**Kick-off: desktop palletizing arm for teaching**

Schools and training workshops want to teach pick-and-place on an ordinary bench. We'll build them a small three-axis palletizing arm, 100 a year. Parts and labour should stay under 180 euros an arm.

What it must do:
- Carry 100 g, tool included, and hold it for five minutes at any pose it can reach. Students will find them all.
- Reach 280 mm from the swivel axis to the tool's centre, with the tool mount 50 mm above the bench.
- Swivel through at least 160°, and swing 90° with the load in 1 s.
- Keep the load level within 2° over the whole travel.
- Return to a point within 3 mm.

What it must fit:
- The bench plate has four M4 holes on an 85 mm circle.
- A wall stands behind it. With the programming lead unplugged, nothing may sweep more than 160 mm behind the swivel axis.
- It weighs under 800 g, because pupils carry it to the cupboard.
- It carries the course's Uno R3 controller (68.6 x 53.3 mm).
- Supply is 6 V, 8 A. The bench's latching stop button, with one normally closed contact, must cut power to the motors.
- The course's grippers use a 9 g micro servo: opening 23.3 x 12.7 mm, two M2 screws 27.8 mm apart.

What it must survive, indoors at 10 to 35 °C:
- 100 N from a hand pressing boards onto the controller.
- 50 N from a hand leaning on its rear end.
- A sideways knock of 10 N at the tool, which must break nothing.

Processes and suppliers are open.

# The design

**Where the motors go**

Holding 100 g at any pose sizes the motors, and the figure that counts is steady torque, not stall. I first try a plain serial arm with a standard servo (62 g with its horn) at the elbow and another at the wrist to keep the tool level. At 280 mm reach the payload asks 0.1 x 9.81 x 0.258 = 0.25 N m of the shoulder. The two servos add 0.062 x 9.81 x (0.12 + 0.23) = 0.21 N m, and some 140 g of links centred about halfway add 0.18 N m. That makes 0.64 N m. A digital 2 N m servo on 6 V gives 1.75 N m at stall and about 0.58 N m steadily, so this layout loses.

I put all three servos in the turret instead. Two face each other on the shoulder line: one swings the upper arm, the other a crank that moves the forearm through a rod. Rods also keep the tool level, so no fourth motor is needed.

**Links and levelling**

The shoulder sits 22 mm ahead of the swivel axis and 84 mm above the bench. At the brief's point the wrist is 234 mm from it. Links of 137 and 148 mm get there with about 110° between them, well short of straight. Full reach is about 310 mm at the same tool height.

Two parallelograms carry the level from the turret to a triangle at the elbow, and from there to the tool. Their short sides are 40 mm, at 36° and 148°. The upper arm works from 72° to 180°, so 36° is square to the middle of its travel and the loop never comes nearer than 36° to its dead line. The forearm's loop is centred in the same way. The least effective lever is 40 x sin 36° = 23.5 mm.

The elbow drive is not a parallelogram. Crank and forearm lever are both 52 mm, but the rod is 152 mm against the arm's 137. This costs shoulder torque: near full reach the forearm turns about 0.68° for each degree of the shoulder, so the payload acts on 221 mm instead of the elbow's 136. I estimate 0.44 N m at the worst pose, still to be tested. The cheaper servo class, 0.35 N m steady, is out. The elbow has to hold about 0.23 N m: 0.127 x 9.81 x 0.148 = 0.18 for payload and tool mount, and the forearm's own weight. With its crank almost in line with the rod, a stalled elbow servo can push the rod with 1.75 / (0.052 x sin 14°) = 140 N. I size the pins for that.

Apart from the driven crank, at 5.6 mm, and the hubs on the shoulder line, the flat links are 4.4 mm thick at their pivots, in layers 0.7 mm apart. That gap holds a bush flange of 0.6 mm and 0.1 mm of play, or a printed boss of 0.4 mm and 0.3 mm.

**A swivel that isn't hung on a servo shaft**

A hand pressing a board home puts 100 N about 84 mm behind the axis: 8.4 N m. On the servo's 5.9 mm brass spline that is over 400 MPa in bending, so the shaft can't carry the turret. A 6807 ball bearing can: 8.4 N m across its 41 mm ball circle is a couple of about 200 N, against a 3.8 kN rating.

The swivel servo stands shaft down in the turntable, with its horn screwed to the base, so its case turns with the turret. All servo leads and boards ride together and no servo lead crosses a joint. The horn has no centre screw and sits 0.7 mm short of home, so the bearing alone sets the height. A 90° swing in 1 s needs 6.3 rad/s²; with about 0.02 kg m² that is 0.13 N m and a peak of 180°/s, against 0.58 N m and 330°/s without load.

**What 100 a year and 180 euros allow**

There are 28 different plastic pieces. Even at 1,000 euros a mould they would load each arm with 280 euros in the first year. Aluminium plates would need separate hubs and bosses. I print the frame and the links in PLA, which is stiff and keeps its shape at 35 °C. Flat links print flat, so the layers lie in the plane of their load. Rods, rails, the driven crank and most spacers are solid; the mass limit keeps the base, turntable and side plates to four walls and infill.

Printed holes aren't good enough for pivots. A screw straight through two prints either rattles or locks when tightened. So ten turned, anodised aluminium bushes serve as pins, 5.94 mm in eyes reamed to 6 and pressed into seats reamed to 5.9. The M4 screw clamps the bush and the joint stays free. The two bearing seats are finished on a lathe.

A 5 mm stainless tube on the shoulder line runs from the near cheek through an idler crank and the far cheek, 5 mm into the driven crank, so the two servos steady each other.

**The tail behind the turret**

The controller lies lengthwise on a tray between two rails. Their rear corners sweep 140 mm. A hand leaning on one rail gives 50 x 103.5 = 5.2 N m at its dowels. Two M4 screws 9 mm apart in clearance holes would slip, so two 4 mm dowels 15 mm apart take the moment, at about 345 N each. The rail sees 22 MPa at its weakest section, through the dowel holes; solid PLA takes about 50.

A shield on the controller switches the servo rail through a MOSFET that conducts only while the stop contact is closed. Each axis has a 2.5 A fuse. Three stalled servos draw 6.9 A, within the supply. But that is 2.3 A each, so no fuse opens, and a servo stalled against the bench takes 6 x 2.3 = 14 W until it burns out. Protection against a stall is therefore missed. Before any arm goes to a school, each axis needs a smaller fuse that carries quick moves and the 2.3 x 0.44 / 1.75 = 0.6 A of holding the load, and that has opened on a stalled servo. To choose it I have to measure the current of quick moves and how long a stalled servo lasts; the model doesn't have this fuse yet. The side servos' leads curl round the plates' front edges and run back under the tray. Supply, stop and USB leads are tied at the rail ends, with slack for the swivel.

**Putting it together**

Base, bearing, turntable and swivel servo come first. Then I build the near side plate with its servo, near arm cheek, axle and idler crank. The forearm goes in with its drive rod, and the far arm cheek closes over it. The far side plate slides onto the axle, and only then do I tighten the side servos' ear screws, so that the axle lines them up. Triangle, levelling rods, tool mount and boards follow. For service the near tool cheek comes off the wrist; only the far one is glued to the tool plate.

**Check against the brief**

- 100 g at any pose: 0.44 N m estimated against 0.58 steady. Servo heat over five minutes is to be tested.
- Reach: met, about 310 mm. Swivel: met, 180°. Swing in 1 s: met on torque and speed.
- Level within 2°: to be tested. Seven eyes with 0.06 mm of play give about 1° in all; printed hole spacing adds to it.
- Return within 3 mm: to be tested; servo gear play decides it.
- Bench holes, controller and gripper opening: met, with 4.3 mm holes on an 85 mm circle, posts on the Uno's hole pattern, and 23.3 x 12.7 mm with M2 holes 27.8 mm apart. Rear sweep: met, 140 mm, as long as the supply and stop leads are led straight down from the rail ends.
- Mass: estimated at 620 g and to be weighed; a sixth more would still pass.
- Supply and stop: met on paper for the arm's three servos, 6.9 A of 8; the controller's current and the gripper servo's at stall have yet to be added. The shield's MOSFET and fuses aren't modelled, and the circuit is to be tested. Protection of a stalled servo is missed. With power off the arm sags, since it has no brakes.
- 10 to 35 °C: met by the PLA, which softens at roughly 55 to 60 °C; warmth at the servo seats belongs to the heat test.
- 100 N on the boards and 50 N at the rear: met in the bearing and rails by the figures above; the tray and the printed seats are to be tested.
- 10 N knock: the forearm cheeks see about 14 MPa and the upper arm's about 15. At full reach the swivel servo gives way from 1.75 / 0.312 = 5.6 N, so its gears are to be tested, and the shoulder's joints with them. If the gears strip, the swivel needs a slipping clutch at its horn.
- Cost: not costed. Printing, direct drive and bought servos, bearing and controller serve it, but parts and labour must be summed against the 180 euros before release.

Two weak spots remain. The levelling bushes sit in seats only 4.4 to 4.8 mm long, which I accept because the rods pull with less than 2 N. And there are no limit switches, so the limits sit in the controller: the servo library that I have yet to supply with the arm must pass on no command that would take the crank outside 52° to 178° behind the upper arm, or the tool into the bench. A pupil's program that drives the servo pins directly gets past it. That stays open: the linkage needs hard stops, which aren't in the model yet, and against the bench the smaller fuse has to act.

design.py (build123d, millimetres) builds the pieces and their assembly, and ends with product, the parts list, where each made piece names the folder of its shop programs. Its other words: bodies: what moves as one, the first standing still; joins: how the copies of a body hold; joints: a tree, each at 0 in the pose drawn; loops: pins that close a linkage; cables: drawn only; order: each copy with the way it comes from, and how far; show: about six seconds of the product at work; stands: false if it is held, hung or bolted down; mounted: what a wall, door or bench holds; yearly: how many are made in a year; spec: the ratings, loads, sizes and flows of such a product; drives: what moves each axis; tools: tool points with their payload. Part 1 of 2:

FILE: design.py
"""Printed three-axis palletizing desktop arm: a swivelling turret, two servos on the shoulder line, and a tool mount kept level by rods."""
from math import acos, atan2, cos, degrees, dist, radians, sin

from build123d import *


# ---- Linkage. Points are (x, z); angles run from +x towards +z; the arm points to -x.
SHOULDER = (-22, 84)
UPPER_L, FORE_L = 137, 148
CRANK_L, DRIVE_ROD_L = 52, 152  # the forearm's lever is as long as the crank; the rod is longer than the upper arm
LEVEL_L, LEVEL_REAR_A, LEVEL_FRONT_A = 40, 36, 148  # the short sides of the two levelling parallelograms
UPPER_A, FORE_A = 133, 224

# ---- Layers across the arm, from its middle plane outward
T = 4.4  # every flat link
FLANGE_T, END_PLAY = 0.6, 0.1  # a bush's flange, and the play on each side of an eye
STACK_PLAY = 0.2  # more end play at each rod's eye, which shares its bush with other prints: it comes off the thrust boss or the spacer beside it
BOSS_T = FLANGE_T - STACK_PLAY
GAP = FLANGE_T + END_PLAY
FORE_IN = 6
FORE_OUT = FORE_IN + T
UPPER_IN = FORE_OUT + GAP  # the tool cheeks lie in this layer too
UPPER_OUT = UPPER_IN + T
FRONT_ROD_IN = UPPER_OUT + GAP
TRIANGLE_IN = FRONT_ROD_IN + T + GAP
TRIANGLE_OUT = TRIANGLE_IN + T
REAR_ROD_IN = TRIANGLE_OUT + GAP
PLATE_IN = REAR_ROD_IN + T + GAP
PLATE_OUT = PLATE_IN + T
FIELD_H = 2.2  # the raised field of a side plate
FIELD_OUT = PLATE_OUT + FIELD_H

# ---- Pivots and fasteners
BUSH_D, BUSH_BORE, FLANGE_D, CAP_T = 5.94, 4.2, 9, 0.8  # a bush is the pin of every pivot
EYE_D, BUSH_SEAT_D, BUSH_PUSH_D = 6, 5.9, 6.15  # it runs in a reamed eye, is pressed into a reamed seat, and centres a spacer in a printed bore
TURNED_EDGE, BOSS_D = 0.3, 11
JOURNAL_L = T + 2 * END_PLAY
PIVOT_L = CAP_T + END_PLAY + T + GAP + T
FORK_SPIGOT_L, LONG_BARREL_L = T + 2.2, 2 * FORE_IN - FLANGE_T + T
FORK_OUT = FORE_OUT + FLANGE_T + JOURNAL_L
ELBOW_OUT = FORE_OUT + FLANGE_T + LONG_BARREL_L
M3_HOLE, M4_HOLE, LEAD_IN = 3.4, 4.3, 0.4
M3_SINK_D, M3_SINK_H, LAYER = 6.2, 2, 0.2
PAN_HEAD = {2.9: (5.5, 2.4), 3: (5.6, 2.4), 4: (8, 3.1)}  # ISO 7045: diameter, height
NUT = {3: (5.5, 2.4), 4: (7, 3.2)}  # ISO 4032: across flats, height
LOCK_NUT_H, WASHER_D, WASHER_T, NUT_PLAY = 5, 9, 0.8, 0.2
BUTTON_D, BUTTON_H, BUTTON_KEY, HORN_SCREW_L = 5.7, 1.65, 2, 6  # ISO 7380 M3
INSERT = {3: (4, 4), 4: (5, 8)}  # heat-set inserts: hole, length
AXLE_D, AXLE_BORE, AXLE_L, AXLE_SEAT = 5, 3, 40, 7.6  # tube on the shoulder line; a 2 mm key reaches the near horn's centre screw through it
AXLE_EYE_D, AXLE_STEADY_D, AXLE_EDGE = AXLE_D + 0.1, AXLE_D + 0.2, 0.5  # its holes in the cheeks and the idler crank; in the driven crank; its end chamfers
DRILL_POINT = 0.3  # height of a 118 degree point, per diameter

# ---- Standard servo: the underside of its ears is z = 0, its output is the z axis, its lead leaves at +x
SERVO_L, SERVO_W, SERVO_EARS, EAR_T, EAR_HOLE = 40.4, 20, 54.5, 2.5, 4.4
SERVO_UP, SERVO_DOWN, SERVO_NOSE = 10, 26.7, 10.1
SERVO_MID = SERVO_NOSE - SERVO_L / 2
EAR_HOLES = [(SERVO_MID + u * 49.5 / 2, v * 10 / 2) for u in (1, -1) for v in (-1, 1)]
WINDOW = (SERVO_L + 0.5, SERVO_W + 0.5)
EAR_SLOT, EAR_RIB_W, EAR_RIB_H, EAR_RIB_L = 2.6, 1.5, 1.8, 6
RIB_GROOVE = (SERVO_EARS, EAR_RIB_W + 1.1, EAR_RIB_H + 0.4)  # room in each servo seat for the ribs on the ears
COLLAR_D, COLLAR_TOP, SPLINE_D, SPLINE_TOP, SPLINE_TEETH = 13, 11.6, 5.9, 15.4, 25
LEAD_Z, GROMMET_L, WIRE_D = 4 - SERVO_DOWN, 3.5, 1.3
HORN_D, HORN_T, HORN_HUB_D, HORN_LOW, HORN_FACE, HORN_R = 20, 2.5, 9, 12.1, 17.1, 7
SERVO_A = 147  # tilt of the two side servos
HORN_Y = FIELD_OUT + EAR_T - HORN_FACE
HORN_SEAT_D, HORN_LIP, HORN_FLOOR, HUB_R = HORN_D + 0.3, 2, 3.4, 12.6

# ---- Base and swivel
BASE_R, BASE_T, LOBE_R, MOUNT_R = 46.5, 9, 12.8, 42.5
LIGHT_D, LIGHT_R = 18, 33.5
RECESS_D, RECESS_H, POST_BORE, POST_SCREW_R = 36, 6, 21, 14
BEARING_D, BEARING_OD, BEARING_B, BEARING_Z = 35, 47, 7, 13  # 6807 ball bearing
BALL_D, BALLS, INNER_LAND_D, OUTER_LAND_D, SEAT_PLAY = 3.2, 24, 38.6, 43.4, 0.02
CLAMP_GAP = 0.4  # left open beside each ring, so that the screws close on the ring and not on a print
PILOT_D, PILOT_L = BEARING_D + 0.3, 1
SEAT_LOW = BEARING_Z - PILOT_L
DRUM_D, DRUM_Z, DRUM_PILOT, DRUM_PILOT_L, SPIGOT_PLAY = 59, 11.4, 2.3, 12, 0.2
DRUM_SCREWS = [(u * 21, v * 16.2) for u in (1, -1) for v in (1, -1)]
TABLE_D, TABLE_Z, TABLE_T, NOTCH_W = 86, 30, 9, 46
TABLE_TOP, DRUM_TOP = TABLE_Z + TABLE_T, TABLE_Z - CLAMP_GAP
HORN_FLOAT = 0.7  # the swivel horn has no centre screw and sits this far short of home: the spline slides in it, so the bearing alone sets the turret's height
SEAT_TOP = TABLE_TOP + EAR_T - HORN_FACE - HORN_FLOAT
HORN_PILOT_D, HORN_PILOT_L = HORN_D + 0.05, 1.6
SEAT_RIM = SEAT_TOP + HORN_PILOT_L
EAR_NUT_Z, EAR_NUT_FLOAT = 35, 0.4
FOOT_X, FOOT_Z, FOOT_WALL, TAB_Z, FOOT_PLAY = 16.5, 35.5, 3.2, 31.5, 0.5

# ---- Side plates
PLATE_FOOT = [(-27, TABLE_TOP), (25.5, TABLE_TOP), (39.5, 50), (39.5, 71)]
NOSE_R, PIVOT_CORNER_R, CROWN = 19, 6.5, ((-18, 93), 12)
NEAR_FIELD = [(-26, 40.6), (25, 40.6), (34, 48), (35, 74), (12.5, 111), (-28.5, 99.5), (-39.5, 85), (-37.5, 70.5)]
FAR_FIELD = [(-26, 40.6), (25, 40.6), (34, 48), (34, 73), (-15, 103), (-30, 99), (-39.5, 85), (-37.5, 70.5)]
FIELD_SLOPE, RIM_EDGE = 70, 0.8
RIB_FROM, RIB_TO, RIB_STEP, RIB_RISE = -28.5, 6.5, 2, 1.4
TIE, TIE_D = (-21.5, 58.5), 10

# ---- Tail
TAIL_X, TAIL_Z, TAIL_PITCH, TAIL_L = 34, 60.5, 9, 96.5
RAIL_T, RAIL_ROOT_R, RAIL_TIP_R = 4, 14, 5.4
DOWEL_D, DOWEL_L, DOWEL_SEAT = 4, 8, 4  # ISO 2338
DOWEL_PRESS_D, DOWEL_SLIP_D = DOWEL_D - 0.03, DOWEL_D + 0.05  # its reamed holes, in the side plate and in the rail
ROOT_DOWELS = [(-7, v * 7.5) for v in (1, -1)]  # two dowels take the tail's moment from each rail into its side plate
RAIL_IN = PLATE_IN - RAIL_T
TRAY_X0, TRAY_X1, TRAY_Z, TRAY_T, LEDGE_W, LEDGE_T, POST_H, POST_D = 43, 124, 62.4, 3.4, 9.6, 3.8, 4, 6.5
PEG_POST_D = 4.8  # the posts under the pegs are slimmer, to clear the solder joint of the Uno R3's SCL pin
LEDGE_NOTCH_X, LEDGE_NOTCH_W = 90, 12
TRAY_SCREWS = [(x, v * 23.2) for v in (1, -1) for x in (TRAY_X0 + 4.5, TRAY_X1 - 4.5)]
TRAY_HOLES = [(117, 0, 9), (105.5, 0, 9), (95.5, 0, 6), (83, 0, 15), (70.5, 0, 6), (62, 0, 6), (50.5, 0, 9)]  # x, y, diameter
TRAY_HOLES += [(x, v * y, d) for v in (1, -1) for x, y, d in ((116, 13, 10), (95, 14, 13), (83, 15, 6), (70.5, 14.5, 12), (83, 23, 6))]

# ---- Links: outlines as (along, across) from the first pivot
UPPER_ROOT_R, UPPER_END_R = 16, 10
UPPER_FRONT = [(0, UPPER_ROOT_R), (40, 16.4), (80, 15.4), (110, 13.3), (UPPER_L, UPPER_END_R)]
UPPER_BACK = [(0, -UPPER_ROOT_R), (35, -11.7), (82, -8.4), (UPPER_L, -UPPER_END_R)]
UPPER_SCREWS = [(35.5, 2), (87, 2)]
LEVER_R, WRIST_R, ELBOW_BOSS_R, ELBOW_BLEND = 6.4, 7.4, 8.5, 40
FORE_TOP = [(-1, -16.8), (20, -17.1), (55, -15.9), (100, -12.5), (FORE_L, -WRIST_R)]
FORE_UNDER = [(-CRANK_L, LEVER_R), (-27, 3), (0, 5), (50, 5.3), (105, 6), (FORE_L, WRIST_R)]
FORE_SCREWS = [(31.5, -7.5), (125.5, -2.6)]
ROD_W, ROD_EYE_R, ROD_TOOL_R, ROD_BLEND = 9.5, 8.7, 7.2, 10
REAR_ROD_KNEE, REAR_ROD_IN_V, REAR_ROD_OUT_V, REAR_EYE_R = 17, -3, -14.2, 9.2
CRANK_T, CRANK_HUB_T, CRANK_EYE_R, IDLER_ROOT_R = 5.6, 7.2, 9.3, 11
CRANK_IN, IDLER_HUB_L = HORN_Y - CRANK_HUB_T, 2 * FORE_OUT
CRANK_SOCKET = 3 * FORE_IN - CRANK_IN
TRI_RIM, TRI_BOSS_R, TRI_HUB_R, TRI_WEB_T, TRI_EDGE = 5.6, 8.6, 9.7, 3.8, 0.8
TRI_WINDOW, TRI_WINDOW_R = [(-17.5, 17.8), (0, 6.5), (16.3, 19.7)], 2.4
TOOL_FRONT, TOOL_FRONT_R, TOOL_TOP_R, TOOL_WRIST_R = (-49, -4), 4.8, 6.8, 8.8
TOOL_MID, TAB_PITCH, TAB_W, TAB_L, TOOL_PLATE_T, TOOL_PLATE_L, TAB_PLAY = (-26.5, -3.7), 16, 7, 2.4, 5.4, 34, 0.2
MICRO_WINDOW, MICRO_NOTCH, MICRO_PITCH, MICRO_HOLE = (23.3, 12.7), (1.2, 5), 27.8, 2.2  # mount of a 9 g micro servo, for a tool: two M2 screws with nuts
UPPER_SPACER_D, FORE_SPACER_D, ROD_SPACER_D, TOOL_SPACER_D, STANDOFF_D = 12, 10, 11, 8, 7
SOCKET_PLAY, STANDOFF_SOCKET = 0.2, 1
ROD_SPACER_L = 2 * FORE_IN - FLANGE_T - JOURNAL_L - STACK_PLAY
COLLAR_L, COLLAR_SPIGOT_D, TRI_HOLE_D = 11, 8.9, 9
COLLAR_IN = ELBOW_OUT - END_PLAY - COLLAR_L

# ---- Controller and shield, in the Uno R3's own coordinates: origin at the corner by the jack
P, PIN, PIN_HOLE, PIN_OUT, PIN_TAIL, SOCKET_H, BOARD_T = 2.54, 0.64, 1, 6, 3, 8.5, 1.6
PIN_GRIP = PIN - 0.02  # a contact or a header's bar, before the pin spreads it
UNO_L, UNO_W, UNO_X, UNO_HOLE = 68.6, 53.34, 121.6, 3.2
UNO_Z = TRAY_Z + TRAY_T + POST_H
UNO_SCREWS, UNO_PEGS = [(13.97, 2.54), (66.04, 35.56)], [(15.24, 50.8), (66.04, 7.62)]
UNO_SOCKETS = [(54.61, 50.8, 8), (30.23, 50.8, 10), (36.83, 2.54, 8), (57.15, 2.54, 6)]  # middle x, y, contacts
UNO_CHIP, UNO_REGULATOR, UNO_PROGRAMMING = (46.3, 16.4), (7.5, 17.5), [((63.6, 28), 2, 3), ((18.3, 45.7), 3, 2)]  # the last: middle, columns, rows
SHIELD_X0, SHIELD_X1 = 11.2, 67.3
SHIELD_Z = UNO_Z + BOARD_T + SOCKET_H + P
DIGITAL_LOW, DIGITAL_HIGH, POWER, ANALOG = (54.61, 50.8), (32.77, 50.8), (39.37, 2.54), (57.15, 2.54)  # the shield's pin rows
SOCKET_ROWS = [(x, y - 2 * P) for x, y in (DIGITAL_LOW, DIGITAL_HIGH)]
SERVO_BLOCKS = [(DIGITAL_LOW[0] - P, 15 * P), (DIGITAL_HIGH[0] + P, 15 * P)]  # pins 2 to 7 and 8 to 13
ANALOG_BLOCK, POWER_ROW = (ANALOG[0], 4 * P), (POWER[0], 3 * P)
FEED_IN, FEED_OUT, FEED_BACK = (63.5, 23), (23.5, 3.8), 1.5  # the two ends of the jumper that feeds the controller
TERMINAL, TERMINAL_PITCH, TERMINAL_HOLE = (21.6, 22), 5, 1.3
CAN, CAN_D, CAN_H, CAN_PITCH, CAN_HOLE = (23.5, 11.5), 8, 11.5, 3.5, 0.8
STOP_SOCKET, STOP_PITCH = (16, 34), 2.5  # JST XH socket for the lead of the stop button
PLUG_L = 14
PLUG_X = [SERVO_BLOCKS[1][0] + k * P for k in (0.5, -0.5, -1.5)]  # pins 10, 11 and 12


def along(origin, angle, u, v=0):
    """The point u along and v to the left of a line from origin."""
    a = radians(angle)
    return (origin[0] + u * cos(a) - v * sin(a), origin[1] + u * sin(a) + v * cos(a))


def heading(a, b):
    return degrees(atan2(b[1] - a[1], b[0] - a[0]))


def grid(middle, columns, rows=1):
    """The pins of a header, row by row."""
    return [(middle[0] + (i - (columns - 1) / 2) * P, middle[1] + (j - (rows - 1) / 2) * P) for j in range(rows) for i in range(columns)]


O = (0, 0)
ELBOW = along(SHOULDER, UPPER_A, UPPER_L)
WRIST = along(ELBOW, FORE_A, FORE_L)
LEVER_PIN = along(ELBOW, FORE_A, -CRANK_L)
SPAN = dist(SHOULDER, LEVER_PIN)
CRANK_A = heading(SHOULDER, LEVER_PIN) - degrees(acos((SPAN**2 + CRANK_L**2 - DRIVE_ROD_L**2) / (2 * SPAN * CRANK_L)))
CRANK_PIN = along(SHOULDER, CRANK_A, CRANK_L)
REAR_PIVOT, TRI_REAR = (along(p, LEVEL_REAR_A, LEVEL_L) for p in (SHOULDER, ELBOW))
TRI_FRONT, TOOL_TOP = (along(p, LEVEL_FRONT_A, LEVEL_L) for p in (ELBOW, WRIST))
TAIL_SCREWS = [(TAIL_X, TAIL_Z + v * TAIL_PITCH / 2) for v in (1, -1)]
TAIL_DOWELS = [(TAIL_X + u, TAIL_Z + v) for u, v in ROOT_DOWELS]
FOOT_SCREWS = [(u * FOOT_X, FOOT_Z) for u in (1, -1)]
SIDE_EAR_HOLES = [along(SHOULDER, SERVO_A, u, v) for u, v in EAR_HOLES]
HORN_HOLES = [along(O, 90 * k, HORN_R) for k in range(4)]
POST_SCREWS = [along(O, 45 + 90 * k, POST_SCREW_R) for k in range(4)]
UNO_POSTS = [(UNO_X - x, UNO_W / 2 - y) for x, y in UNO_SCREWS + UNO_PEGS]
SHIELD_PINS = [*grid(DIGITAL_LOW, 8), *grid(DIGITAL_HIGH, 8), *grid(POWER, 6), *grid(ANALOG, 6), *grid(POWER_ROW, 6), *grid(FEED_IN, 1, 2), *grid(FEED_OUT, 1, 2)]
SHIELD_PINS += [p for m in SOCKET_ROWS for p in grid(m, 8)] + [p for m in (*SERVO_BLOCKS, ANALOG_BLOCK) for p in grid(m, 6, 3)]
TERMINAL_PINS = [along(TERMINAL, 90, u * TERMINAL_PITCH / 2) for u in (1, -1)]
CAN_PINS = [along(CAN, 0, u * CAN_PITCH / 2) for u in (1, -1)]
STOP_PINS = [along(STOP_SOCKET, 90, u * STOP_PITCH / 2) for u in (-1, 1)]
ON_FLOOR = (Align.CENTER, Align.CENTER, Align.MIN)
HANGING = (Align.CENTER, Align.CENTER, Align.MAX)


# ---------------------------------------------------------------- shared features
def bore(d, length):
    """A through hole from z = 0 upward, with a lead-in at each mouth."""
    r = d / 2
    with BuildPart() as hole:
        with BuildSketch(Plane.XZ):
            Polygon((0, 0), (r + LEAD_IN, 0), (r, LEAD_IN), (r, length - LEAD_IN), (r + LEAD_IN, length), (0, length), align=None)
        revolve(axis=Axis.Z)
    return hole.part


def socket(d, depth):
    """A flat-ended hole from z = 0 upward, with a lead-in at that mouth only."""
    r = d / 2
    with BuildPart() as hole:
        with BuildSketch(Plane.XZ):
            Polygon((0, 0), (r + LEAD_IN, 0), (r, LEAD_IN), (r, depth), (0, depth), align=None)
        revolve(axis=Axis.Z)
    return hole.part


def thrust_boss():
    """Stands on a flat link's upper face, for the next link to run against."""
    with BuildPart() as boss:
        Cylinder(BOSS_D / 2, T + BOSS_T, align=ON_FLOOR)
        chamfer(boss.edges().group_by(Axis.Z)[-1], LEAD_IN)
    return boss.part


def drilled(d, depth):
    """A blind hole from z = 0 upward, with the drill's point."""
    with BuildPart() as hole:
        with BuildSketch(Plane.XZ):
            Polygon((0, 0), (d / 2, 0), (d / 2, depth), (0, depth + DRILL_POINT * d), align=None)
        revolve(axis=Axis.Z)
    return hole.part


def tapered(length, r0, r1):
    """Two circles on the x axis and their tangents."""
    a = degrees(acos((r0 - r1) / length))
    with BuildSketch() as outline:
        with BuildLine():
            root = ThreePointArc(along(O, a, r0), (-r0, 0), along(O, -a, r0))
            tip = ThreePointArc(along((length, 0), -a, r1), (length + r1, 0), along((length, 0), a, r1))
            Line(root @ 1, tip @ 0)
            Line(tip @ 1, root @ 0)
        make_face()
    return outline.sketch


def hexagon(flats):
    with BuildSketch() as outline:
        RegularPolygon(flats / 2, 6, major_radius=False)
    return outline.sketch


def bridge_steps(span, hole=M3_HOLE):
    """Two layers above z = 0 that close a pocket's ceiling round a hole with straight bridges, so that it prints without support."""
    with BuildPart() as steps:
        Box(span, hole, LAYER, align=ON_FLOOR)
        Box(hole, hole, 2 * LAYER, align=ON_FLOOR)
    return steps.part


def horn_mount(face):
    """What a hub loses to take a disc horn at height face: its seat, room for its centre screw, and four sunk screws."""
    with BuildPart() as room:
        with BuildSketch(Plane.XZ):
            r, top = HORN_SEAT_D / 2, face + HORN_LIP
            Polygon((0, face - M3_SINK_H), (M3_SINK_D / 2, face - M3_SINK_H), (M3_SINK_D / 2, face), (r, face), (r, top - LEAD_IN), (r + LEAD_IN, top), (0, top), align=None)
        revolve(axis=Axis.Z)
        with Locations(*HORN_HOLES):
            Cylinder(M3_HOLE / 2, face, align=ON_FLOOR)
            Cylinder(M3_SINK_D / 2, face - HORN_FLOOR, align=ON_FLOOR)
            with Locations((0, 0, face - HORN_FLOOR)):
                add(bridge_steps(M3_SINK_D - 1.1))
    return room.part


def tube(d, length, hole=M4_HOLE):
    with BuildPart() as spacer:
        Cylinder(d / 2, length, align=ON_FLOOR)
        chamfer(spacer.edges().filter_by(GeomType.CIRCLE), 0.3)
        add(bore(hole, length), mode=Mode.SUBTRACT)
    return spacer.part


# ---------------------------------------------------------------- base and swivel
def make_base():
    with BuildPart() as base:
        with BuildSketch():
            Circle(BASE_R)
            with PolarLocations(MOUNT_R, 4, 45):
                Circle(LOBE_R)
        extrude(amount=BASE_T)
        chamfer(base.edges().group_by(Axis.Z)[0], LEAD_IN)
        Cylinder(INNER_LAND_D / 2, BEARING_Z, align=ON_FLOOR)  # shoulder for the 6807 bearing's inner ring, recessed to centre the horn seat
        with Locations((0, 0, SEAT_LOW - CLAMP_GAP)):
            Cylinder(PILOT_D / 2, PILOT_L + CLAMP_GAP, align=ON_FLOOR, mode=Mode.SUBTRACT)
        Cylinder(RECESS_D / 2, RECESS_H, align=ON_FLOOR, mode=Mode.SUBTRACT)
        Hole(POST_BORE / 2)
        with Locations(*POST_SCREWS):
            Hole(M3_HOLE / 2)
        with PolarLocations(LIGHT_R, 4):
            Hole(LIGHT_D / 2)
        with PolarLocations(MOUNT_R, 4, 45):
            Hole(M4_HOLE / 2)
    return base.part


def make_horn_seat():
    """Carries and clamps the 6807 bearing's inner ring, and centres the swivel horn on it"""
    seat, pilot, ring_top = (BEARING_D - SEAT_PLAY) / 2, HORN_PILOT_D / 2, BEARING_Z + BEARING_B
    with BuildPart() as cap:
        with BuildSketch(Plane.XZ):
            Polygon((POST_BORE / 2, SEAT_LOW), (seat - LEAD_IN, SEAT_LOW), (seat, SEAT_LOW + LEAD_IN), (seat, ring_top), (INNER_LAND_D / 2, ring_top), (INNER_LAND_D / 2, SEAT_RIM),
                    (pilot + LEAD_IN, SEAT_RIM), (pilot, SEAT_RIM - LEAD_IN), (pilot, SEAT_TOP), (M3_SINK_D / 2, SEAT_TOP), (M3_SINK_D / 2, SEAT_TOP - HORN_FLOOR),
                    (POST_BORE / 2, SEAT_TOP - HORN_FLOOR), align=None)
        revolve(axis=Axis.Z)
        with Locations(*POST_SCREWS, *HORN_HOLES):
            Hole(M3_HOLE / 2)
        with Locations(*[(*p, SEAT_RIM) for p in POST_SCREWS]):
            add(drilled(*INSERT[3]), rotation=(180, 0, 0), mode=Mode.SUBTRACT)
    return cap.part


def make_drum():
    seat = (BEARING_OD + SEAT_PLAY) / 2
    with BuildPart() as drum:
        with BuildSketch(Plane.XZ):  # bore and lip for the 6807 bearing's outer ring
            Polygon((OUTER_LAND_D / 2, DRUM_Z), (DRUM_D / 2 - LEAD_IN, DRUM_Z), (DRUM_D / 2, DRUM_Z + LEAD_IN), (DRUM_D / 2, DRUM_TOP), (seat + LEAD_IN, DRUM_TOP),
                    (seat, DRUM_TOP - LEAD_IN), (seat, BEARING_Z), (OUTER_LAND_D / 2, BEARING_Z), align=None)
        revolve(axis=Axis.Z)
        with Locations(*[(*p, DRUM_TOP) for p in DRUM_SCREWS]):
            add(drilled(DRUM_PILOT, DRUM_PILOT_L), rotation=(180, 0, 0), mode=Mode.SUBTRACT)
    return drum.part


def make_turntable():
    flats, nut_t = NUT[4][0] + NUT_PLAY, NUT[4][1] + NUT_PLAY
    with BuildPart() as table:
        with BuildSketch(Plane.XY.offset(TABLE_Z)):
            Circle(TABLE_D / 2)
            with Locations(*[(0, v * (PLATE_IN + TABLE_D / 4)) for v in (1, -1)]):
                Rectangle(NOTCH_W, TABLE_D / 2, mode=Mode.SUBTRACT)
        extrude(amount=TABLE_T)
        with BuildSketch(Plane.XZ):  # spigot: centres the drum and bears on the outer ring
            r, low = (BEARING_OD - SPIGOT_PLAY) / 2, BEARING_Z + BEARING_B
            Polygon((OUTER_LAND_D / 2 - 0.3, low), (r - LEAD_IN, low), (r, low + LEAD_IN), (r, TABLE_Z), (OUTER_LAND_D / 2 - 0.3, TABLE_Z), align=None)
        revolve(axis=Axis.Z)
        with Locations((-SERVO_MID, 0, 0)):
            Box(*WINDOW, TABLE_TOP, align=ON_FLOOR, mode=Mode.SUBTRACT)
        with Locations(*[(-u, v) for u, v in EAR_HOLES]):
            Hole(M4_HOLE / 2)
        with Locations((-SERVO_MID, 0, TABLE_TOP)):
            Box(*RIB_GROOVE, align=HANGING, mode=Mode.SUBTRACT)
        with BuildSketch(Plane.XY.offset(EAR_NUT_Z)):  # slots for the nuts of the servo's ears, open to the window; the nuts float, so that the servo can centre itself
            with Locations(*[(-u, v) for u, v in EAR_HOLES]):
                add(hexagon(NUT[4][0] + EAR_NUT_FLOAT))
            with Locations((-SERVO_MID, 0)), GridLocations(1, 2 * EAR_HOLES[1][1], 1, 2):
                Rectangle(EAR_HOLES[0][0] - EAR_HOLES[2][0], NUT[4][0] + EAR_NUT_FLOAT)
        extrude(amount=-nut_t, mode=Mode.SUBTRACT)
        with Locations(*[Location((-u, v, EAR_NUT_Z - nut_t), (180, 0, 90)) for u, v in EAR_HOLES]):
            add(bridge_steps(NUT[4][0] + EAR_NUT_FLOAT, M4_HOLE), mode=Mode.SUBTRACT)
        with Locations(*DRUM_SCREWS):
            Hole(M3_HOLE / 2)
        for v in (1, -1):
            with BuildSketch(Plane.XZ.offset(v * (PLATE_IN - FOOT_WALL))):  # drop-in traps for the side plates' nuts
                with Locations(*FOOT_SCREWS):
                    add(hexagon(flats), rotation=30)
                    Rectangle(flats, TABLE_T, align=(Align.CENTER, Align.MIN))
                    Rectangle(M4_HOLE, TABLE_T, align=(Align.CENTER, Align.MAX))  # open below, to push a nut out
            extrude(amount=-v * nut_t, mode=Mode.SUBTRACT)
            with BuildSketch(Plane.XZ.offset(v * PLATE_IN)):
                with Locations(*FOOT_SCREWS):
                    Circle(M4_HOLE / 2)
            extrude(amount=-v * 9.5, mode=Mode.SUBTRACT)
    return table.part


# ---------------------------------------------------------------- turret and tail
def side_plate(near):
    """Drawn in the turret's x and z, its inner face on z = 0. The near plate rises to the rear rod's pivot."""
    top, top_r = (REAR_PIVOT, PIVOT_CORNER_R) if near else CROWN
    servo = Location((*SHOULDER, 0), (0, 0, SERVO_A))
    with BuildPart() as plate:
        with BuildSketch():
            Polygon(*PLATE_FOOT, (33, 76.5), (-39, 71), align=None)
            with Locations(SHOULDER):
                Circle(NOSE_R)
            with Locations(top):
                Circle(top_r)
            make_hull()
        extrude(amount=T)
        chamfer(plate.edges().group_by(Axis.Z)[-1], RIM_EDGE)
        for u in (1, -1):
            with BuildSketch(Plane.YZ.offset(u * ((NOTCH_W - FOOT_PLAY) / 2 - 2 * LEAD_IN))):  # the tab's lead-in runs on under each shoulder
                Polygon((TABLE_TOP, 0), (TABLE_TOP + 2 * LEAD_IN, 0), (TABLE_TOP, 2 * LEAD_IN), align=None)
            extrude(amount=u * NOTCH_W / 2, mode=Mode.SUBTRACT)
        with BuildSketch(Plane.XZ.offset(-TAB_Z)) as tab:  # the tab that locates the plate in the turntable's notch
            Rectangle(NOTCH_W - FOOT_PLAY, T, align=(Align.CENTER, Align.MIN))
            chamfer(tab.vertices().group_by(Axis.Y)[0], 2 * LEAD_IN)
        extrude(amount=TAB_Z - TABLE_TOP)
        with BuildSketch(Plane.XY.offset(T)):
            Polygon(*(NEAR_FIELD if near else FAR_FIELD), align=None)
        extrude(amount=FIELD_H, taper=FIELD_SLOPE)
        with BuildSketch(Plane.XY.offset(T)):  # flats for the heads of the tail screws and the pivot screw
            with Locations((TAIL_X + 3, TAIL_Z - 4)):
                Rectangle(15, 31)
            if near:
                with Locations(REAR_PIVOT):
                    Circle(PIVOT_CORNER_R + 0.5)
        extrude(amount=FIELD_H, mode=Mode.SUBTRACT)
        with BuildSketch(Plane.XY.offset(T)):  # pad under the servo's ears
            with Locations(servo), Locations((SERVO_MID, 0)):
                RectangleRounded(SERVO_EARS, SERVO_W + 4 * RIB_STEP, 9)
        extrude(amount=FIELD_H)
        for k in (1, 2, 3):  # stepped ribs beside the servo
            with BuildSketch(Plane.XY.offset(T)):
                with Locations(servo), Locations(((RIB_FROM + RIB_TO) / 2, 0)):
                    Rectangle(RIB_TO - RIB_FROM, WINDOW[1] + 2 * RIB_STEP * (4 - k))
            extrude(amount=FIELD_H + k * RIB_RISE)
        with BuildSketch(Plane.XY.offset(T)):  # bead between the foot screws
            with Locations((0, FOOT_Z)):
                Rectangle(2 * FOOT_X - 9, 5)
        extrude(amount=1, taper=30)
        with Locations(servo), Locations((SERVO_MID, 0)):
            Box(*WINDOW, 4 * T, align=ON_FLOOR, mode=Mode.SUBTRACT)
            with Locations((0, 0, T + FIELD_H)):
                Box(*RIB_GROOVE, align=HANGING, mode=Mode.SUBTRACT)
        with Locations(*SIDE_EAR_HOLES, *FOOT_SCREWS, *TAIL_SCREWS, TIE):
            Hole(M4_HOLE / 2)
        with Locations(*TAIL_DOWELS):
            add(drilled(DOWEL_PRESS_D, DOWEL_SEAT), mode=Mode.SUBTRACT)
            add(socket(DOWEL_PRESS_D, DOWEL_SEAT), mode=Mode.SUBTRACT)
        if near:
            with Locations(REAR_PIVOT):
                add(socket(BUSH_SEAT_D, T), mode=Mode.SUBTRACT)
    return plate.part


def make_near_side_plate():
    return side_plate(True)


def make_far_side_plate():
    return mirror(side_plate(False), Plane.XY)


def make_tie_bar():
    return tube(TIE_D, 2 * PLATE_IN, INSERT[4][0])  # between the side plates, with a heat-set insert in each end


def tail_rail(screws):
    """Its root screws lie about the origin, its outer face on z = 0; screws: where the ledge is drilled, as the turret's x and y."""
    ledge_top = TRAY_Z - TAIL_Z
    with BuildPart() as rail:
        extrude(tapered(TAIL_L, RAIL_ROOT_R, RAIL_TIP_R), RAIL_T)
        with Locations((TRAY_X0 - TAIL_X, ledge_top, RAIL_T)):
            Box(TRAY_X1 - TRAY_X0, LEDGE_T, LEDGE_W, align=(Align.MIN, Align.MAX, Align.MIN))
        with Locations((0, TAIL_PITCH / 2), (0, -TAIL_PITCH / 2), (TAIL_L, 0)):
            Hole(M4_HOLE / 2)
        with Locations(*ROOT_DOWELS):
            add(socket(DOWEL_SLIP_D, RAIL_T), mode=Mode.SUBTRACT)
        with BuildSketch(Plane.XZ.offset(-ledge_top)):
            with Locations(*[(x - TAIL_X, PLATE_IN - abs(y)) for x, y in screws]):
                Circle(M3_HOLE / 2)
        extrude(amount=LEDGE_T, mode=Mode.SUBTRACT)
    return rail.part


def make_far_tail_rail():
    return tail_rail([*TRAY_SCREWS[:2], UNO_POSTS[0]])


def make_near_tail_rail():
    with BuildPart() as rail:
        add(mirror(tail_rail(TRAY_SCREWS[2:]), Plane.XY))
        with Locations((LEDGE_NOTCH_X - TAIL_X, 0, -RAIL_T)):  # notch in the ledge for a cable tie
            Box(LEDGE_NOTCH_W, 2 * RAIL_ROOT_R, LEDGE_W, align=HANGING, mode=Mode.SUBTRACT)
    return rail.part


def make_tray():
    with BuildPart() as tray:
        with Locations((TRAY_X0, 0)):
            Box(TRAY_X1 - TRAY_X0, 2 * RAIL_IN - 0.4, TRAY_T, align=(Align.MIN, Align.CENTER, Align.MIN))
        for x, y, d in TRAY_HOLES:
            with Locations((x, y)):
                Hole(d / 2)
        with Locations(*UNO_POSTS[:2]):  # posts on the Uno R3's hole pattern: two take screws, two have pegs
            Cylinder(POST_D / 2, TRAY_T + POST_H, align=ON_FLOOR)
        with Locations(*UNO_POSTS[2:]):
            Cylinder(PEG_POST_D / 2, TRAY_T + POST_H, align=ON_FLOOR)
            Cylinder(UNO_HOLE / 2 - 0.2, TRAY_T + POST_H + BOARD_T, align=ON_FLOOR)
        chamfer(tray.edges().group_by(Axis.Z)[-1], LEAD_IN)
        with Locations(*TRAY_SCREWS, *UNO_POSTS[:2]):
            Hole(M3_HOLE / 2)
    return tray.part


# ---------------------------------------------------------------- links
def upper_cheek():
    with BuildPart() as cheek:
        with BuildSketch():
            with BuildLine():
                Spline(*UPPER_FRONT)
                Spline(*UPPER_BACK)
                ThreePointArc(UPPER_FRONT[0], (-UPPER_ROOT_R, 0), UPPER_BACK[0])
                ThreePointArc(UPPER_FRONT[-1], (UPPER_L + UPPER_END_R, 0), UPPER_BACK[-1])
            make_face()
        extrude(amount=T)
        with Locations(*UPPER_SCREWS):
            Hole(M4_HOLE / 2)
        with Locations((UPPER_L, 0)):
            add(bore(EYE_D, T), mode=Mode.SUBTRACT)
    return cheek.part


def make_near_upper_cheek():
    face = HORN_Y - UPPER_IN
    with BuildPart() as cheek:
        add(upper_cheek())
        Cylinder(HUB_R, face + HORN_LIP, align=ON_FLOOR)
        add(horn_mount(face), mode=Mode.SUBTRACT)
        Hole(AXLE_BORE / 2)
        add(drilled(AXLE_EYE_D, AXLE_SEAT), mode=Mode.SUBTRACT)  # the axle's seat
        add(socket(AXLE_EYE_D, AXLE_SEAT), mode=Mode.SUBTRACT)
    return cheek.part


def make_far_upper_cheek():
    with BuildPart() as cheek:
        add(upper_cheek())
        add(bore(AXLE_EYE_D, T), mode=Mode.SUBTRACT)
    return cheek.part


def make_crank():
    with BuildPart() as crank:
        extrude(tapered(CRANK_L, HUB_R, CRANK_EYE_R), CRANK_T)
        Cylinder(HUB_R - 0.3, CRANK_HUB_T + HORN_LIP, align=ON_FLOOR)
        add(socket(AXLE_STEADY_D, CRANK_HUB_T), mode=Mode.SUBTRACT)
        add(horn_mount(CRANK_HUB_T), mode=Mode.SUBTRACT)
        with Locations((CRANK_L, 0)):
            Hole(M4_HOLE / 2)
            add(socket(FORE_SPACER_D + SOCKET_PLAY, CRANK_SOCKET), mode=Mode.SUBTRACT)  # centres the crank pin's spacer
            with Locations((0, 0, CRANK_SOCKET)):
                add(bridge_steps(FORE_SPACER_D - 0.8, M4_HOLE), mode=Mode.SUBTRACT)
    return crank.part


def make_idler_crank():
    with BuildPart() as crank:
        extrude(tapered(CRANK_L, IDLER_ROOT_R, CRANK_EYE_R), T)
        Cylinder(UPPER_SPACER_D / 2, IDLER_HUB_L, align=ON_FLOOR)
        add(bore(AXLE_EYE_D, IDLER_HUB_L), mode=Mode.SUBTRACT)
        with Locations((CRANK_L, 0, T)):
            add(socket(BUSH_SEAT_D, T), rotation=(180, 0, 0), mode=Mode.SUBTRACT)
    return crank.part


def make_forearm_cheek():
    with BuildPart() as cheek:
        with BuildSketch() as outline:
            with BuildLine():
                Spline(*FORE_TOP)
                Spline(*FORE_UNDER)
                ThreePointArc(FORE_TOP[-1], (FORE_L + WRIST_R, 0), FORE_UNDER[-1])
                lever = ThreePointArc(FORE_UNDER[0], (-CRANK_L - LEVER_R, 0), along((-CRANK_L, 0), -102, LEVER_R))
                Line(lever @ 1, FORE_TOP[0])
            make_face()
            Circle(ELBOW_BOSS_R)
            fillet([v for v in outline.vertices() if abs(v.X) < ELBOW_BOSS_R and v.Y > 0], ELBOW_BLEND)  # between the upper arm's cheeks
        extrude(amount=T)
        with Locations(*FORE_SCREWS):
            Hole(M4_HOLE / 2)
        with Locations(O, (-CRANK_L, 0), (FORE_L, 0)):
            add(bore(BUSH_SEAT_D, T), mode=Mode.SUBTRACT)
    return cheek.part


def straight_rod(length, end_r):
    with BuildSketch() as outline:
        Rectangle(length, ROD_W, align=(Align.MIN, Align.CENTER))
        Circle(ROD_EYE_R)
        with Locations((length, 0)):
            Circle(end_r)
        fillet([v for v in outline.vertices() if abs(abs(v.Y) - ROD_W / 2) < 0.01], ROD_BLEND)
    return outline.sketch


def make_drive_rod():
    with BuildPart() as rod:
        extrude(straight_rod(DRIVE_ROD_L, ROD_EYE_R), T)
        with Locations(O, (DRIVE_ROD_L, 0)):
            add(bore(EYE_D, T), mode=Mode.SUBTRACT)
    return rod.part


def make_front_rod():
    with BuildPart() as rod:
        extrude(straight_rod(FORE_L, ROD_TOOL_R), T)
        add(thrust_boss())
        add(bore(EYE_D, T + BOSS_T), mode=Mode.SUBTRACT)
        with Locations((FORE_L, 0)):
            add(bore(EYE_D, T), mode=Mode.SUBTRACT)
    return rod.part


def make_rear_rod():
    """Its bar is set off to the rear, to clear the elbow and the servo when the arm leans out."""
    half = [along(O, 55, REAR_EYE_R), (REAR_ROD_KNEE, REAR_ROD_IN_V), (UPPER_L / 2, REAR_ROD_IN_V), (UPPER_L / 2, REAR_ROD_OUT_V), (REAR_ROD_KNEE + 5, REAR_ROD_OUT_V), along(O, -103, REAR_EYE_R)]
    with BuildPart() as rod:
        with BuildSketch():
            Polygon(*half[::-1], align=None)
            Circle(REAR_EYE_R)
            mirror(about=Plane.YZ.offset(UPPER_L / 2))
        extrude(amount=T)
        add(thrust_boss())
        add(bore(EYE_D, T + BOSS_T), mode=Mode.SUBTRACT)
        with Locations((UPPER_L, 0)):
            add(bore(EYE_D, T), mode=Mode.SUBTRACT)
    return rod.part


def make_triangle():
    corners = [along(O, a, LEVEL_L) for a in (LEVEL_REAR_A, LEVEL_FRONT_A)]
    with BuildPart() as triangle:
        with BuildSketch():
            Polygon(O, *corners, align=None)
            offset(amount=TRI_RIM)
        with BuildSketch(mode=Mode.PRIVATE) as window:
            Polygon(*TRI_WINDOW, align=None)
            offset(amount=TRI_WINDOW_R)
        extrude(amount=TRI_WEB_T)
        extrude(window.sketch, TRI_WEB_T, mode=Mode.SUBTRACT)
        chamfer(triangle.edges().group_by(Axis.Z)[-1], TRI_EDGE)
        for at, r in ((O, TRI_HUB_R), *((c, TRI_BOSS_R) for c in corners)):
            with Locations(at):
                Cylinder(r, T, align=ON_FLOOR)
        chamfer(triangle.edges().group_by(Axis.Z)[-1], LEAD_IN)
        add(socket(TRI_HOLE_D, T), mode=Mode.SUBTRACT)
        with Locations(corners[0]):
            add(thrust_boss())
            with Locations((0, 0, T + BOSS_T)):
                add(socket(BUSH_SEAT_D, T + BOSS_T), rotation=(180, 0, 0), mode=Mode.SUBTRACT)
        with Locations(corners[1]):
            add(socket(BUSH_SEAT_D, T), mode=Mode.SUBTRACT)
    return triangle.part


def tool_cheek(near):
    top = along(O, LEVEL_FRONT_A, LEVEL_L)
    with BuildPart() as cheek:
        with BuildSketch():
            with BuildLine():
                heel = ThreePointArc((0, -TOOL_WRIST_R), (TOOL_WRIST_R, 0), along(O, 105, TOOL_WRIST_R))
                horn = ThreePointArc(along(top, 5, TOOL_TOP_R), along(top, 90, TOOL_TOP_R), along(top, 195, TOOL_TOP_R))
                toe = ThreePointArc(along(TOOL_FRONT, 90, TOOL_FRONT_R), along(TOOL_FRONT, 180, TOOL_FRONT_R), along(TOOL_FRONT, 270, TOOL_FRONT_R))
                Spline(heel @ 1, (-12, 8.1), (-21, 11.5), horn @ 0)
                Spline(horn @ 1, (-39.5, 11), (-42.5, 4), toe @ 0)
                Line(toe @ 1, heel @ 0)
            make_face()
            with Locations(TOOL_MID), GridLocations(TAB_PITCH, 1, 2, 1):
                Rectangle(TAB_W + TAB_PLAY, TOOL_PLATE_T + TAB_PLAY, mode=Mode.SUBTRACT)
        extrude(amount=T)
        add(bore(EYE_D, T), mode=Mode.SUBTRACT)
        with Locations(TOOL_FRONT):
            Hole(M4_HOLE / 2)
        with Locations(top):
            if near:
                add(thrust_boss())
                with Locations((0, 0, T + BOSS_T)):
                    add(socket(BUSH_SEAT_D, T + BOSS_T), rotation=(180, 0, 0), mode=Mode.SUBTRACT)
            else:
                Hole(M4_HOLE / 2)
                with Locations((0, 0, T)):  # centres the standoff
                    add(socket(STANDOFF_D + SOCKET_PLAY, STANDOFF_SOCKET), rotation=(180, 0, 0), mode=Mode.SUBTRACT)
    return cheek.part


def make_near_tool_cheek():
    return tool_cheek(True)


def make_far_tool_cheek():
    return tool_cheek(False)


def make_tool_plate():
    with BuildPart() as plate:
        with BuildSketch() as outline:
            Rectangle(TOOL_PLATE_L, 2 * UPPER_IN)
            with GridLocations(TAB_PITCH, 1, 2, 1):
                Rectangle(TAB_W, 2 * (UPPER_IN + TAB_L))
            chamfer([v for v in outline.vertices() if abs(v.Y) > UPPER_IN + 1], LEAD_IN)
            Rectangle(*MICRO_WINDOW, mode=Mode.SUBTRACT)
            with Locations((MICRO_WINDOW[0] / 2, 0)):  # notch for the micro servo's lead; the screw hole at this end opens into it
                Rectangle(*MICRO_NOTCH, align=(Align.MIN, Align.CENTER), mode=Mode.SUBTRACT)
                Rectangle((MICRO_PITCH - MICRO_WINDOW[0]) / 2, MICRO_HOLE, align=(Align.MIN, Align.CENTER), mode=Mode.SUBTRACT)
        extrude(amount=TOOL_PLATE_T)
        with GridLocations(MICRO_PITCH, 1, 2, 1):
            Hole(MICRO_HOLE / 2)
    return plate.part


def make_upper_spacer():
    return tube(UPPER_SPACER_D, 2 * UPPER_IN)


def make_forearm_spacer():
    return tube(FORE_SPACER_D, 2 * FORE_IN)


def make_pivot_spacer():
    return tube(FORE_SPACER_D, 2 * FORE_IN, BUSH_PUSH_D)


def make_rod_spacer():
    return tube(ROD_SPACER_D, ROD_SPACER_L, BUSH_SEAT_D)


def make_elbow_collar():
    """Glued into the triangle, it is the long hub that keeps it square on the elbow's bush"""
    with BuildPart() as collar:
        Cylinder(ROD_SPACER_D / 2, TRIANGLE_IN - COLLAR_IN, align=ON_FLOOR)
        Cylinder(COLLAR_SPIGOT_D / 2, COLLAR_L, align=ON_FLOOR)
        chamfer(collar.edges().group_by(Axis.Z)[0] + collar.edges().group_by(Axis.Z)[-1], TURNED_EDGE)
        add(bore(EYE_D, COLLAR_L), mode=Mode.SUBTRACT)
    return collar.part


def make_tool_spacer():
    return tube(TOOL_SPACER_D, 2 * UPPER_IN)


def make_tool_standoff():
    with BuildPart() as standoff:
        Cylinder(STANDOFF_D / 2, 2 * UPPER_IN + STANDOFF_SOCKET, align=ON_FLOOR)
        chamfer(standoff.edges().filter_by(GeomType.CIRCLE), TURNED_EDGE)
        Hole(BUSH_BORE / 2)
    return standoff.part


def make_pivot_bush():
    """Pushed through a levelling rod's eye and pressed into the link behind. The screw clamps its two ends, so the lock nut can't pinch the joint."""
    with BuildPart() as bush:
        Cylinder(FLANGE_D / 2, CAP_T, align=ON_FLOOR)
        Cylinder(BUSH_D / 2, PIVOT_L, align=ON_FLOOR)
        chamfer(bush.edges().group_by(Axis.Z)[-1], TURNED_EDGE)
        Hole(BUSH_BORE / 2)
    return bush.part


def stepped_bush(spigot, barrel):
    """A spigot below z = 0 that is pressed into a link, a thrust flange, and a barrel for the eye."""
    with BuildPart() as bush:
        Cylinder(BUSH_D / 2, spigot, align=HANGING)
        Cylinder(FLANGE_D / 2, FLANGE_T, align=ON_FLOOR)
        Cylinder(BUSH_D / 2, FLANGE_T + barrel, align=ON_FLOOR)
        chamfer(bush.edges().group_by(Axis.Z)[0] + bush.edges().group_by(Axis.Z)[-1], TURNED_EDGE)
        Hole(BUSH_BORE / 2)
    return bush.part


def make_fork_bush():
    """Its spigot goes on through the forearm's cheek and centres the spacer."""
    return stepped_bush(FORK_SPIGOT_L, JOURNAL_L)


def make_long_bush():
    """The pin at each end of the drive rod, and under the triangle."""
    return stepped_bush(T, LONG_BARREL_L)


def make_axle():
    with BuildPart() as axle:
        Cylinder(AXLE_D / 2, AXLE_L, align=ON_FLOOR)
        chamfer(axle.edges().filter_by(GeomType.CIRCLE), AXLE_EDGE)
        Hole(AXLE_BORE / 2)
    return axle.part


def make_shield():
    with BuildPart() as board:
        with BuildSketch():
            with Locations((SHIELD_X0, 0)):
                Rectangle(SHIELD_X1 - SHIELD_X0, UNO_W, align=Align.MIN)
            for pins, d in ((SHIELD_PINS + STOP_PINS, PIN_HOLE), (TERMINAL_PINS, TERMINAL_HOLE), (CAN_PINS, CAN_HOLE)):
                with Locations(*pins):
                    Circle(d / 2, mode=Mode.SUBTRACT)
        extrude(amount=BOARD_T)
    return board.part

# ---------------------------------------------------------------- bought: drives and bearing
def make_servo_case():
    with BuildPart() as case:
        with Locations((SERVO_MID, 0, -SERVO_DOWN)):
            Box(SERVO_L, SERVO_W, SERVO_UP + SERVO_DOWN, align=ON_FLOOR)
        fillet(case.edges().filter_by(Axis.Z), 1.5)
        chamfer(case.edges().group_by(Axis.Z)[0], 0.5)
        for z in (-3, 2 - SERVO_DOWN):  # seams between lid, middle and floor
            with BuildSketch(Plane.XY.offset(z)):
                with Locations((SERVO_MID, 0)):
                    Rectangle(SERVO_L + 1, SERVO_W + 1)
                    RectangleRounded(SERVO_L - 0.5, SERVO_W - 0.5, 1.3, mode=Mode.SUBTRACT)
            extrude(amount=0.25, mode=Mode.SUBTRACT)
        with BuildSketch():
            with Locations((SERVO_MID, 0)):
                RectangleRounded(SERVO_EARS, SERVO_W, 1.6)
            with Locations(*EAR_HOLES):
                Circle(EAR_HOLE / 2, mode=Mode.SUBTRACT)
            with Locations((SERVO_MID, 0)), GridLocations(SERVO_EARS, 2 * EAR_HOLES[1][1], 2, 2):  # each hole is open to the ear's end
                Rectangle(EAR_HOLE, EAR_SLOT, mode=Mode.SUBTRACT)
        extrude(amount=EAR_T)
        with BuildSketch(Plane.XZ):  # a rib on each ear
            with Locations((SERVO_MID, EAR_T)):
                root, tip = SERVO_L / 2, SERVO_L / 2 + EAR_RIB_L
                Polygon((-tip, 0), (tip, 0), (tip, 0.4), (root, EAR_RIB_H), (-root, EAR_RIB_H), (-tip, 0.4), align=None)
        extrude(amount=EAR_RIB_W / 2, both=True)
        with BuildSketch(Plane.XY.offset(SERVO_UP)):
            Circle(COLLAR_D / 2)
            with Locations((-8, 0)):
                Circle(5)
        extrude(amount=COLLAR_TOP - SERVO_UP)
        with Locations((0, 0, COLLAR_TOP)):
            Cylinder(SPLINE_D / 2 + 0.05, 2, align=HANGING, mode=Mode.SUBTRACT)
        with Locations((SERVO_NOSE, 0, LEAD_Z)):  # the lead's grommet
            Box(GROMMET_L, 5, 3, align=(Align.MIN, Align.CENTER, Align.CENTER))
        with Locations((SERVO_MID, 0, -SERVO_DOWN)):
            Cylinder(1.3, 0.3, align=ON_FLOOR, mode=Mode.SUBTRACT)
            with GridLocations(SERVO_L - 6.4, SERVO_W - 5.6, 2, 2):  # the four case screws
                Cylinder(2.1, 1.2, align=ON_FLOOR, mode=Mode.SUBTRACT)
                with Locations((0, 0, 0.2)):
                    Cylinder(1.6, 1, align=ON_FLOOR)
                Box(2, 0.45, 0.9, align=ON_FLOOR, mode=Mode.SUBTRACT)
                Box(0.45, 2, 0.9, align=ON_FLOOR, mode=Mode.SUBTRACT)
    return case.part


def spline(play=0):
    """The servo's 25-tooth spline."""
    with BuildSketch() as teeth:
        Polygon(*[along(O, 180 * k / SPLINE_TEETH, SPLINE_D / 2 - 0.3 * (k % 2) + play) for k in range(2 * SPLINE_TEETH)], align=None)
    return teeth.sketch


def make_servo_output():
    with BuildPart() as output:
        with Locations((0, 0, COLLAR_TOP)):
            Cylinder(SPLINE_D / 2, 2, align=HANGING)
        extrude(Plane.XY.offset(COLLAR_TOP) * spline(), SPLINE_TOP - COLLAR_TOP)
        with Locations((0, 0, SPLINE_TOP)):
            Cylinder(1.5, 5.3, align=HANGING, mode=Mode.SUBTRACT)
    return output.part


def make_servo_horn():
    with BuildPart() as horn:
        with Locations((0, 0, HORN_FACE)):
            Cylinder(HORN_D / 2, HORN_T, align=HANGING)
            Cylinder(HORN_HUB_D / 2, HORN_FACE - HORN_LOW, align=HANGING)
        extrude(Plane.XY.offset(HORN_LOW) * spline(0.02), SPLINE_TOP - HORN_LOW, mode=Mode.SUBTRACT)
        Hole(1.6)
        with Locations(*HORN_HOLES):
            Hole(1.5)
    return horn.part


def bearing_ring(inside, outside):
    with BuildPart() as ring:
        with BuildSketch(Plane.XZ) as section:
            with Locations((inside / 2, 0)):
                Rectangle((outside - inside) / 2, BEARING_B, align=Align.MIN)
            chamfer(section.vertices(), 0.3)
            with Locations(((BEARING_D + BEARING_OD) / 4, BEARING_B / 2)):
                Circle(BALL_D * 0.52, mode=Mode.SUBTRACT)
        revolve(axis=Axis.Z)
    return ring.part


def make_bearing_outer_ring():
    return bearing_ring(OUTER_LAND_D - 0.6, BEARING_OD)


def make_bearing_inner_ring():
    return bearing_ring(BEARING_D, INNER_LAND_D + 0.6)


def make_bearing_balls():
    pitch = (BEARING_D + BEARING_OD) / 4
    with BuildPart() as balls:
        with BuildSketch(Plane.XZ):  # the cage
            with Locations((pitch, BEARING_B / 2 + 0.2 * BALL_D)):
                Rectangle(0.35 * BALL_D, 0.8 * BALL_D)
        revolve(axis=Axis.Z)
        with Locations((0, 0, BEARING_B / 2)), PolarLocations(pitch, BALLS):
            Sphere(BALL_D / 2)
    return balls.part


# ---------------------------------------------------------------- bought: fasteners
def make_screw(d, length):
    head_d, head_h = PAN_HEAD[d]
    tip = (2.3, 0.3) if d == 2.9 else (0.12 * d, 0.38 * d)
    with BuildPart() as screw:
        with BuildSketch(Plane.XZ):
            with BuildLine():
                Polyline((0.3 * head_d, head_h), (0, head_h), (0, -length), (tip[1], -length), (d / 2, tip[0] - length), (d / 2, 0), (head_d / 2, 0), (head_d / 2, 0.45 * head_h))
                RadiusArc((head_d / 2, 0.45 * head_h), (0.3 * head_d, head_h), -0.3 * head_d)
            make_face()
        revolve(axis=Axis.Z)
        for plane in (Plane.XZ, Plane.YZ):  # cross recess
            with BuildSketch(plane):
                Polygon((-0.28 * head_d, head_h), (-0.1 * head_d, 0.35 * head_h), (0.1 * head_d, 0.35 * head_h), (0.28 * head_d, head_h), align=None)
            extrude(amount=0.11 * d, both=True, mode=Mode.SUBTRACT)
    return screw.part


def make_nut(d, locking=False):
    flats, height = NUT[d]
    with BuildPart() as nut:
        extrude(hexagon(flats), height)
        with BuildSketch(Plane.XZ):
            r, edge = flats / 2, 0.11 * d
            Polygon((0, 0), (r, 0), (1.16 * r, edge), (1.16 * r, height - edge), (r, height), (0, height), align=None)
        revolve(axis=Axis.Z, mode=Mode.INTERSECT)
        if locking:
            Cylinder(0.47 * flats, LOCK_NUT_H, align=ON_FLOOR)
            chamfer(nut.edges().group_by(Axis.Z)[-1], 0.5)
        Hole(d / 2)
    return nut.part


def make_dowel():
    with BuildPart() as dowel:
        Cylinder(DOWEL_D / 2, DOWEL_L, align=ON_FLOOR)
        chamfer(dowel.edges().filter_by(GeomType.CIRCLE), 0.1 * DOWEL_D)
    return dowel.part


def make_washer():
    with BuildPart() as washer:
        Cylinder(WASHER_D / 2, WASHER_T, align=ON_FLOOR)
        Hole(M4_HOLE / 2)
    return washer.part


def make_insert(d):
    hole, length = INSERT[d]
    with BuildPart() as insert:
        Cylinder(hole / 2, length, align=HANGING)
        Hole(d / 2)
    return insert.part


def make_horn_screw():
    with BuildPart() as screw:
        with BuildSketch(Plane.XZ):
            with BuildLine():
                Polyline((1.2, BUTTON_H), (0, BUTTON_H), (0, -HORN_SCREW_L), (1.15, -HORN_SCREW_L), (1.5, 0.35 - HORN_SCREW_L), (1.5, 0), (BUTTON_D / 2, 0), (BUTTON_D / 2, 0.25))
                RadiusArc((BUTTON_D / 2, 0.25), (1.2, BUTTON_H), -2.6)
            make_face()
        revolve(axis=Axis.Z)
        extrude(Plane.XY.offset(BUTTON_H) * hexagon(BUTTON_KEY), -1.05, mode=Mode.SUBTRACT)
    return screw.part


# ---------------------------------------------------------------- bought: electrics
def make_uno_board():
    with BuildPart() as board:
        with BuildSketch():
            Polygon(O, (66, 0), (66, 2.5), (UNO_L, 5.1), (UNO_L, 37.8), (66, 40.4), (66, 51.8), (64.5, UNO_W), (0, UNO_W), align=None)
            with Locations(*UNO_SCREWS, *UNO_PEGS):
                Circle(UNO_HOLE / 2, mode=Mode.SUBTRACT)
        extrude(amount=BOARD_T)
    return board.part


def make_uno_sockets():
    """The controller's black parts: header sockets, processor, USB bridge, regulator and the 5.5 x 2.1 jack."""
    with BuildPart() as parts:
        for x, y, n in UNO_SOCKETS:
            with Locations((x, y, BOARD_T)):
                Box(n * P, 2.5, SOCKET_H, align=ON_FLOOR)
            with Locations(*[(*p, BOARD_T + SOCKET_H) for p in grid((x, y), n)]):
                Box(PIN_GRIP, PIN_GRIP, PIN_OUT + 0.5, align=HANGING, mode=Mode.SUBTRACT)
        for x, y, size in ((*UNO_CHIP, (36, 10, 3.5)), (*UNO_CHIP, (35, 6.5, 7.5)), (19.8, 34.5, (5, 5, 1)), (*UNO_REGULATOR, (3.5, 6.5, 1.6)), (-0.1, 7.6, (3.4, 9, 11)), (6, 7.6, (9.6, 9, 6.5))):
            with Locations((x, y, BOARD_T)):
                Box(*size, align=ON_FLOOR)
        for middle, columns, rows in UNO_PROGRAMMING:
            with Locations((*middle, BOARD_T)):
                Box(columns * P, rows * P, 2.5, align=ON_FLOOR)
        with BuildSketch(Plane.YZ.offset(1.6)):
            with Locations((7.6, BOARD_T + 6.5)):
                Circle(4)
        extrude(amount=9.2)
        with BuildSketch(Plane.YZ.offset(-1.8)):
            with Locations((7.6, BOARD_T + 6.5)):
                Circle(3.15)
                Circle(1, mode=Mode.SUBTRACT)
        extrude(amount=9, mode=Mode.SUBTRACT)
    return parts.part


def make_uno_metalwork():
    """The controller's bright parts: USB type B socket, reset button, crystal, two capacitors, the programming pins, and the legs of processor and regulator."""
    with BuildPart() as parts:
        with Locations((1.8, 38.1, BOARD_T)):
            Box(16.2, 12, 10.9, align=ON_FLOOR)
        with BuildSketch(Plane.YZ.offset(-6.3)):
            with Locations((38.1, BOARD_T + 5.5)):
                Polygon((-4.2, -3.9), (4.2, -3.9), (4.2, 2.3), (2.7, 3.9), (-2.7, 3.9), (-4.2, 2.3), align=None)
                Rectangle(5.6, 3.2, mode=Mode.SUBTRACT)
        extrude(amount=9, mode=Mode.SUBTRACT)
        with Locations((6, 49.3, BOARD_T)):
            Box(6, 6, 2.6, align=ON_FLOOR)
            Cylinder(1.6, 3.8, align=ON_FLOOR)
        with BuildSketch(Plane.XY.offset(BOARD_T)):
            with Locations((19, 26)):
                SlotOverall(11, 4.5)
        extrude(amount=3.5)
        with Locations((18, 9.3, BOARD_T), (25, 9.3, BOARD_T)):
            Cylinder(3.15, 5.5, align=ON_FLOOR)
        with Locations(*[(*p, BOARD_T + 2.5) for pins in UNO_PROGRAMMING for p in grid(*pins)]):
            Box(PIN, PIN, PIN_OUT, align=ON_FLOOR)
        with Locations((*UNO_CHIP, BOARD_T + 3.5)), GridLocations(P, 7.1, 14, 2):
            Box(1.3, 0.6, 2.4, align=ON_FLOOR)
        with Locations((*UNO_REGULATOR, BOARD_T)):
            with Locations((2.65, 0)), GridLocations(1, 2.3, 1, 3):
                Box(1.8, 0.7, 0.9, align=ON_FLOOR)
            with Locations((-2.65, 0)):
                Box(1.8, 3, 0.9, align=ON_FLOOR)
    return parts.part


def make_header_pins(columns, rows):
    with BuildPart() as pins:
        with Locations(*[(*p, -PIN_TAIL) for p in grid(O, columns, rows)]):
            Box(PIN, PIN, PIN_TAIL + P + PIN_OUT, align=ON_FLOOR)
    return pins.part


def make_header_bar(columns, rows):
    with BuildPart() as bar:
        Box(columns * P, rows * P, P, align=ON_FLOOR)
        with Locations(*grid(O, columns, rows)):
            Box(PIN_GRIP, PIN_GRIP, P, align=ON_FLOOR, mode=Mode.SUBTRACT)
    return bar.part


def make_angled_header_pins():
    with BuildPart() as pins:
        with Locations(*[(*p, P / 2) for p in grid(O, 1, 2)]):
            Box(PIN, PIN, PIN)
            Box(PIN, PIN, PIN_TAIL + P / 2, align=HANGING)
            Box(FEED_BACK + P + PIN_OUT, PIN, PIN, align=(Align.MAX, Align.CENTER, Align.CENTER))
    return pins.part


def make_angled_header_bar():
    with BuildPart() as bar:
        with Locations((-FEED_BACK - P / 2, 0)):
            Box(P, 2 * P, P, align=ON_FLOOR)
            with Locations(*[(*p, P / 2) for p in grid(O, 1, 2)]):
                Box(P, PIN_GRIP, PIN_GRIP, mode=Mode.SUBTRACT)
    return bar.part
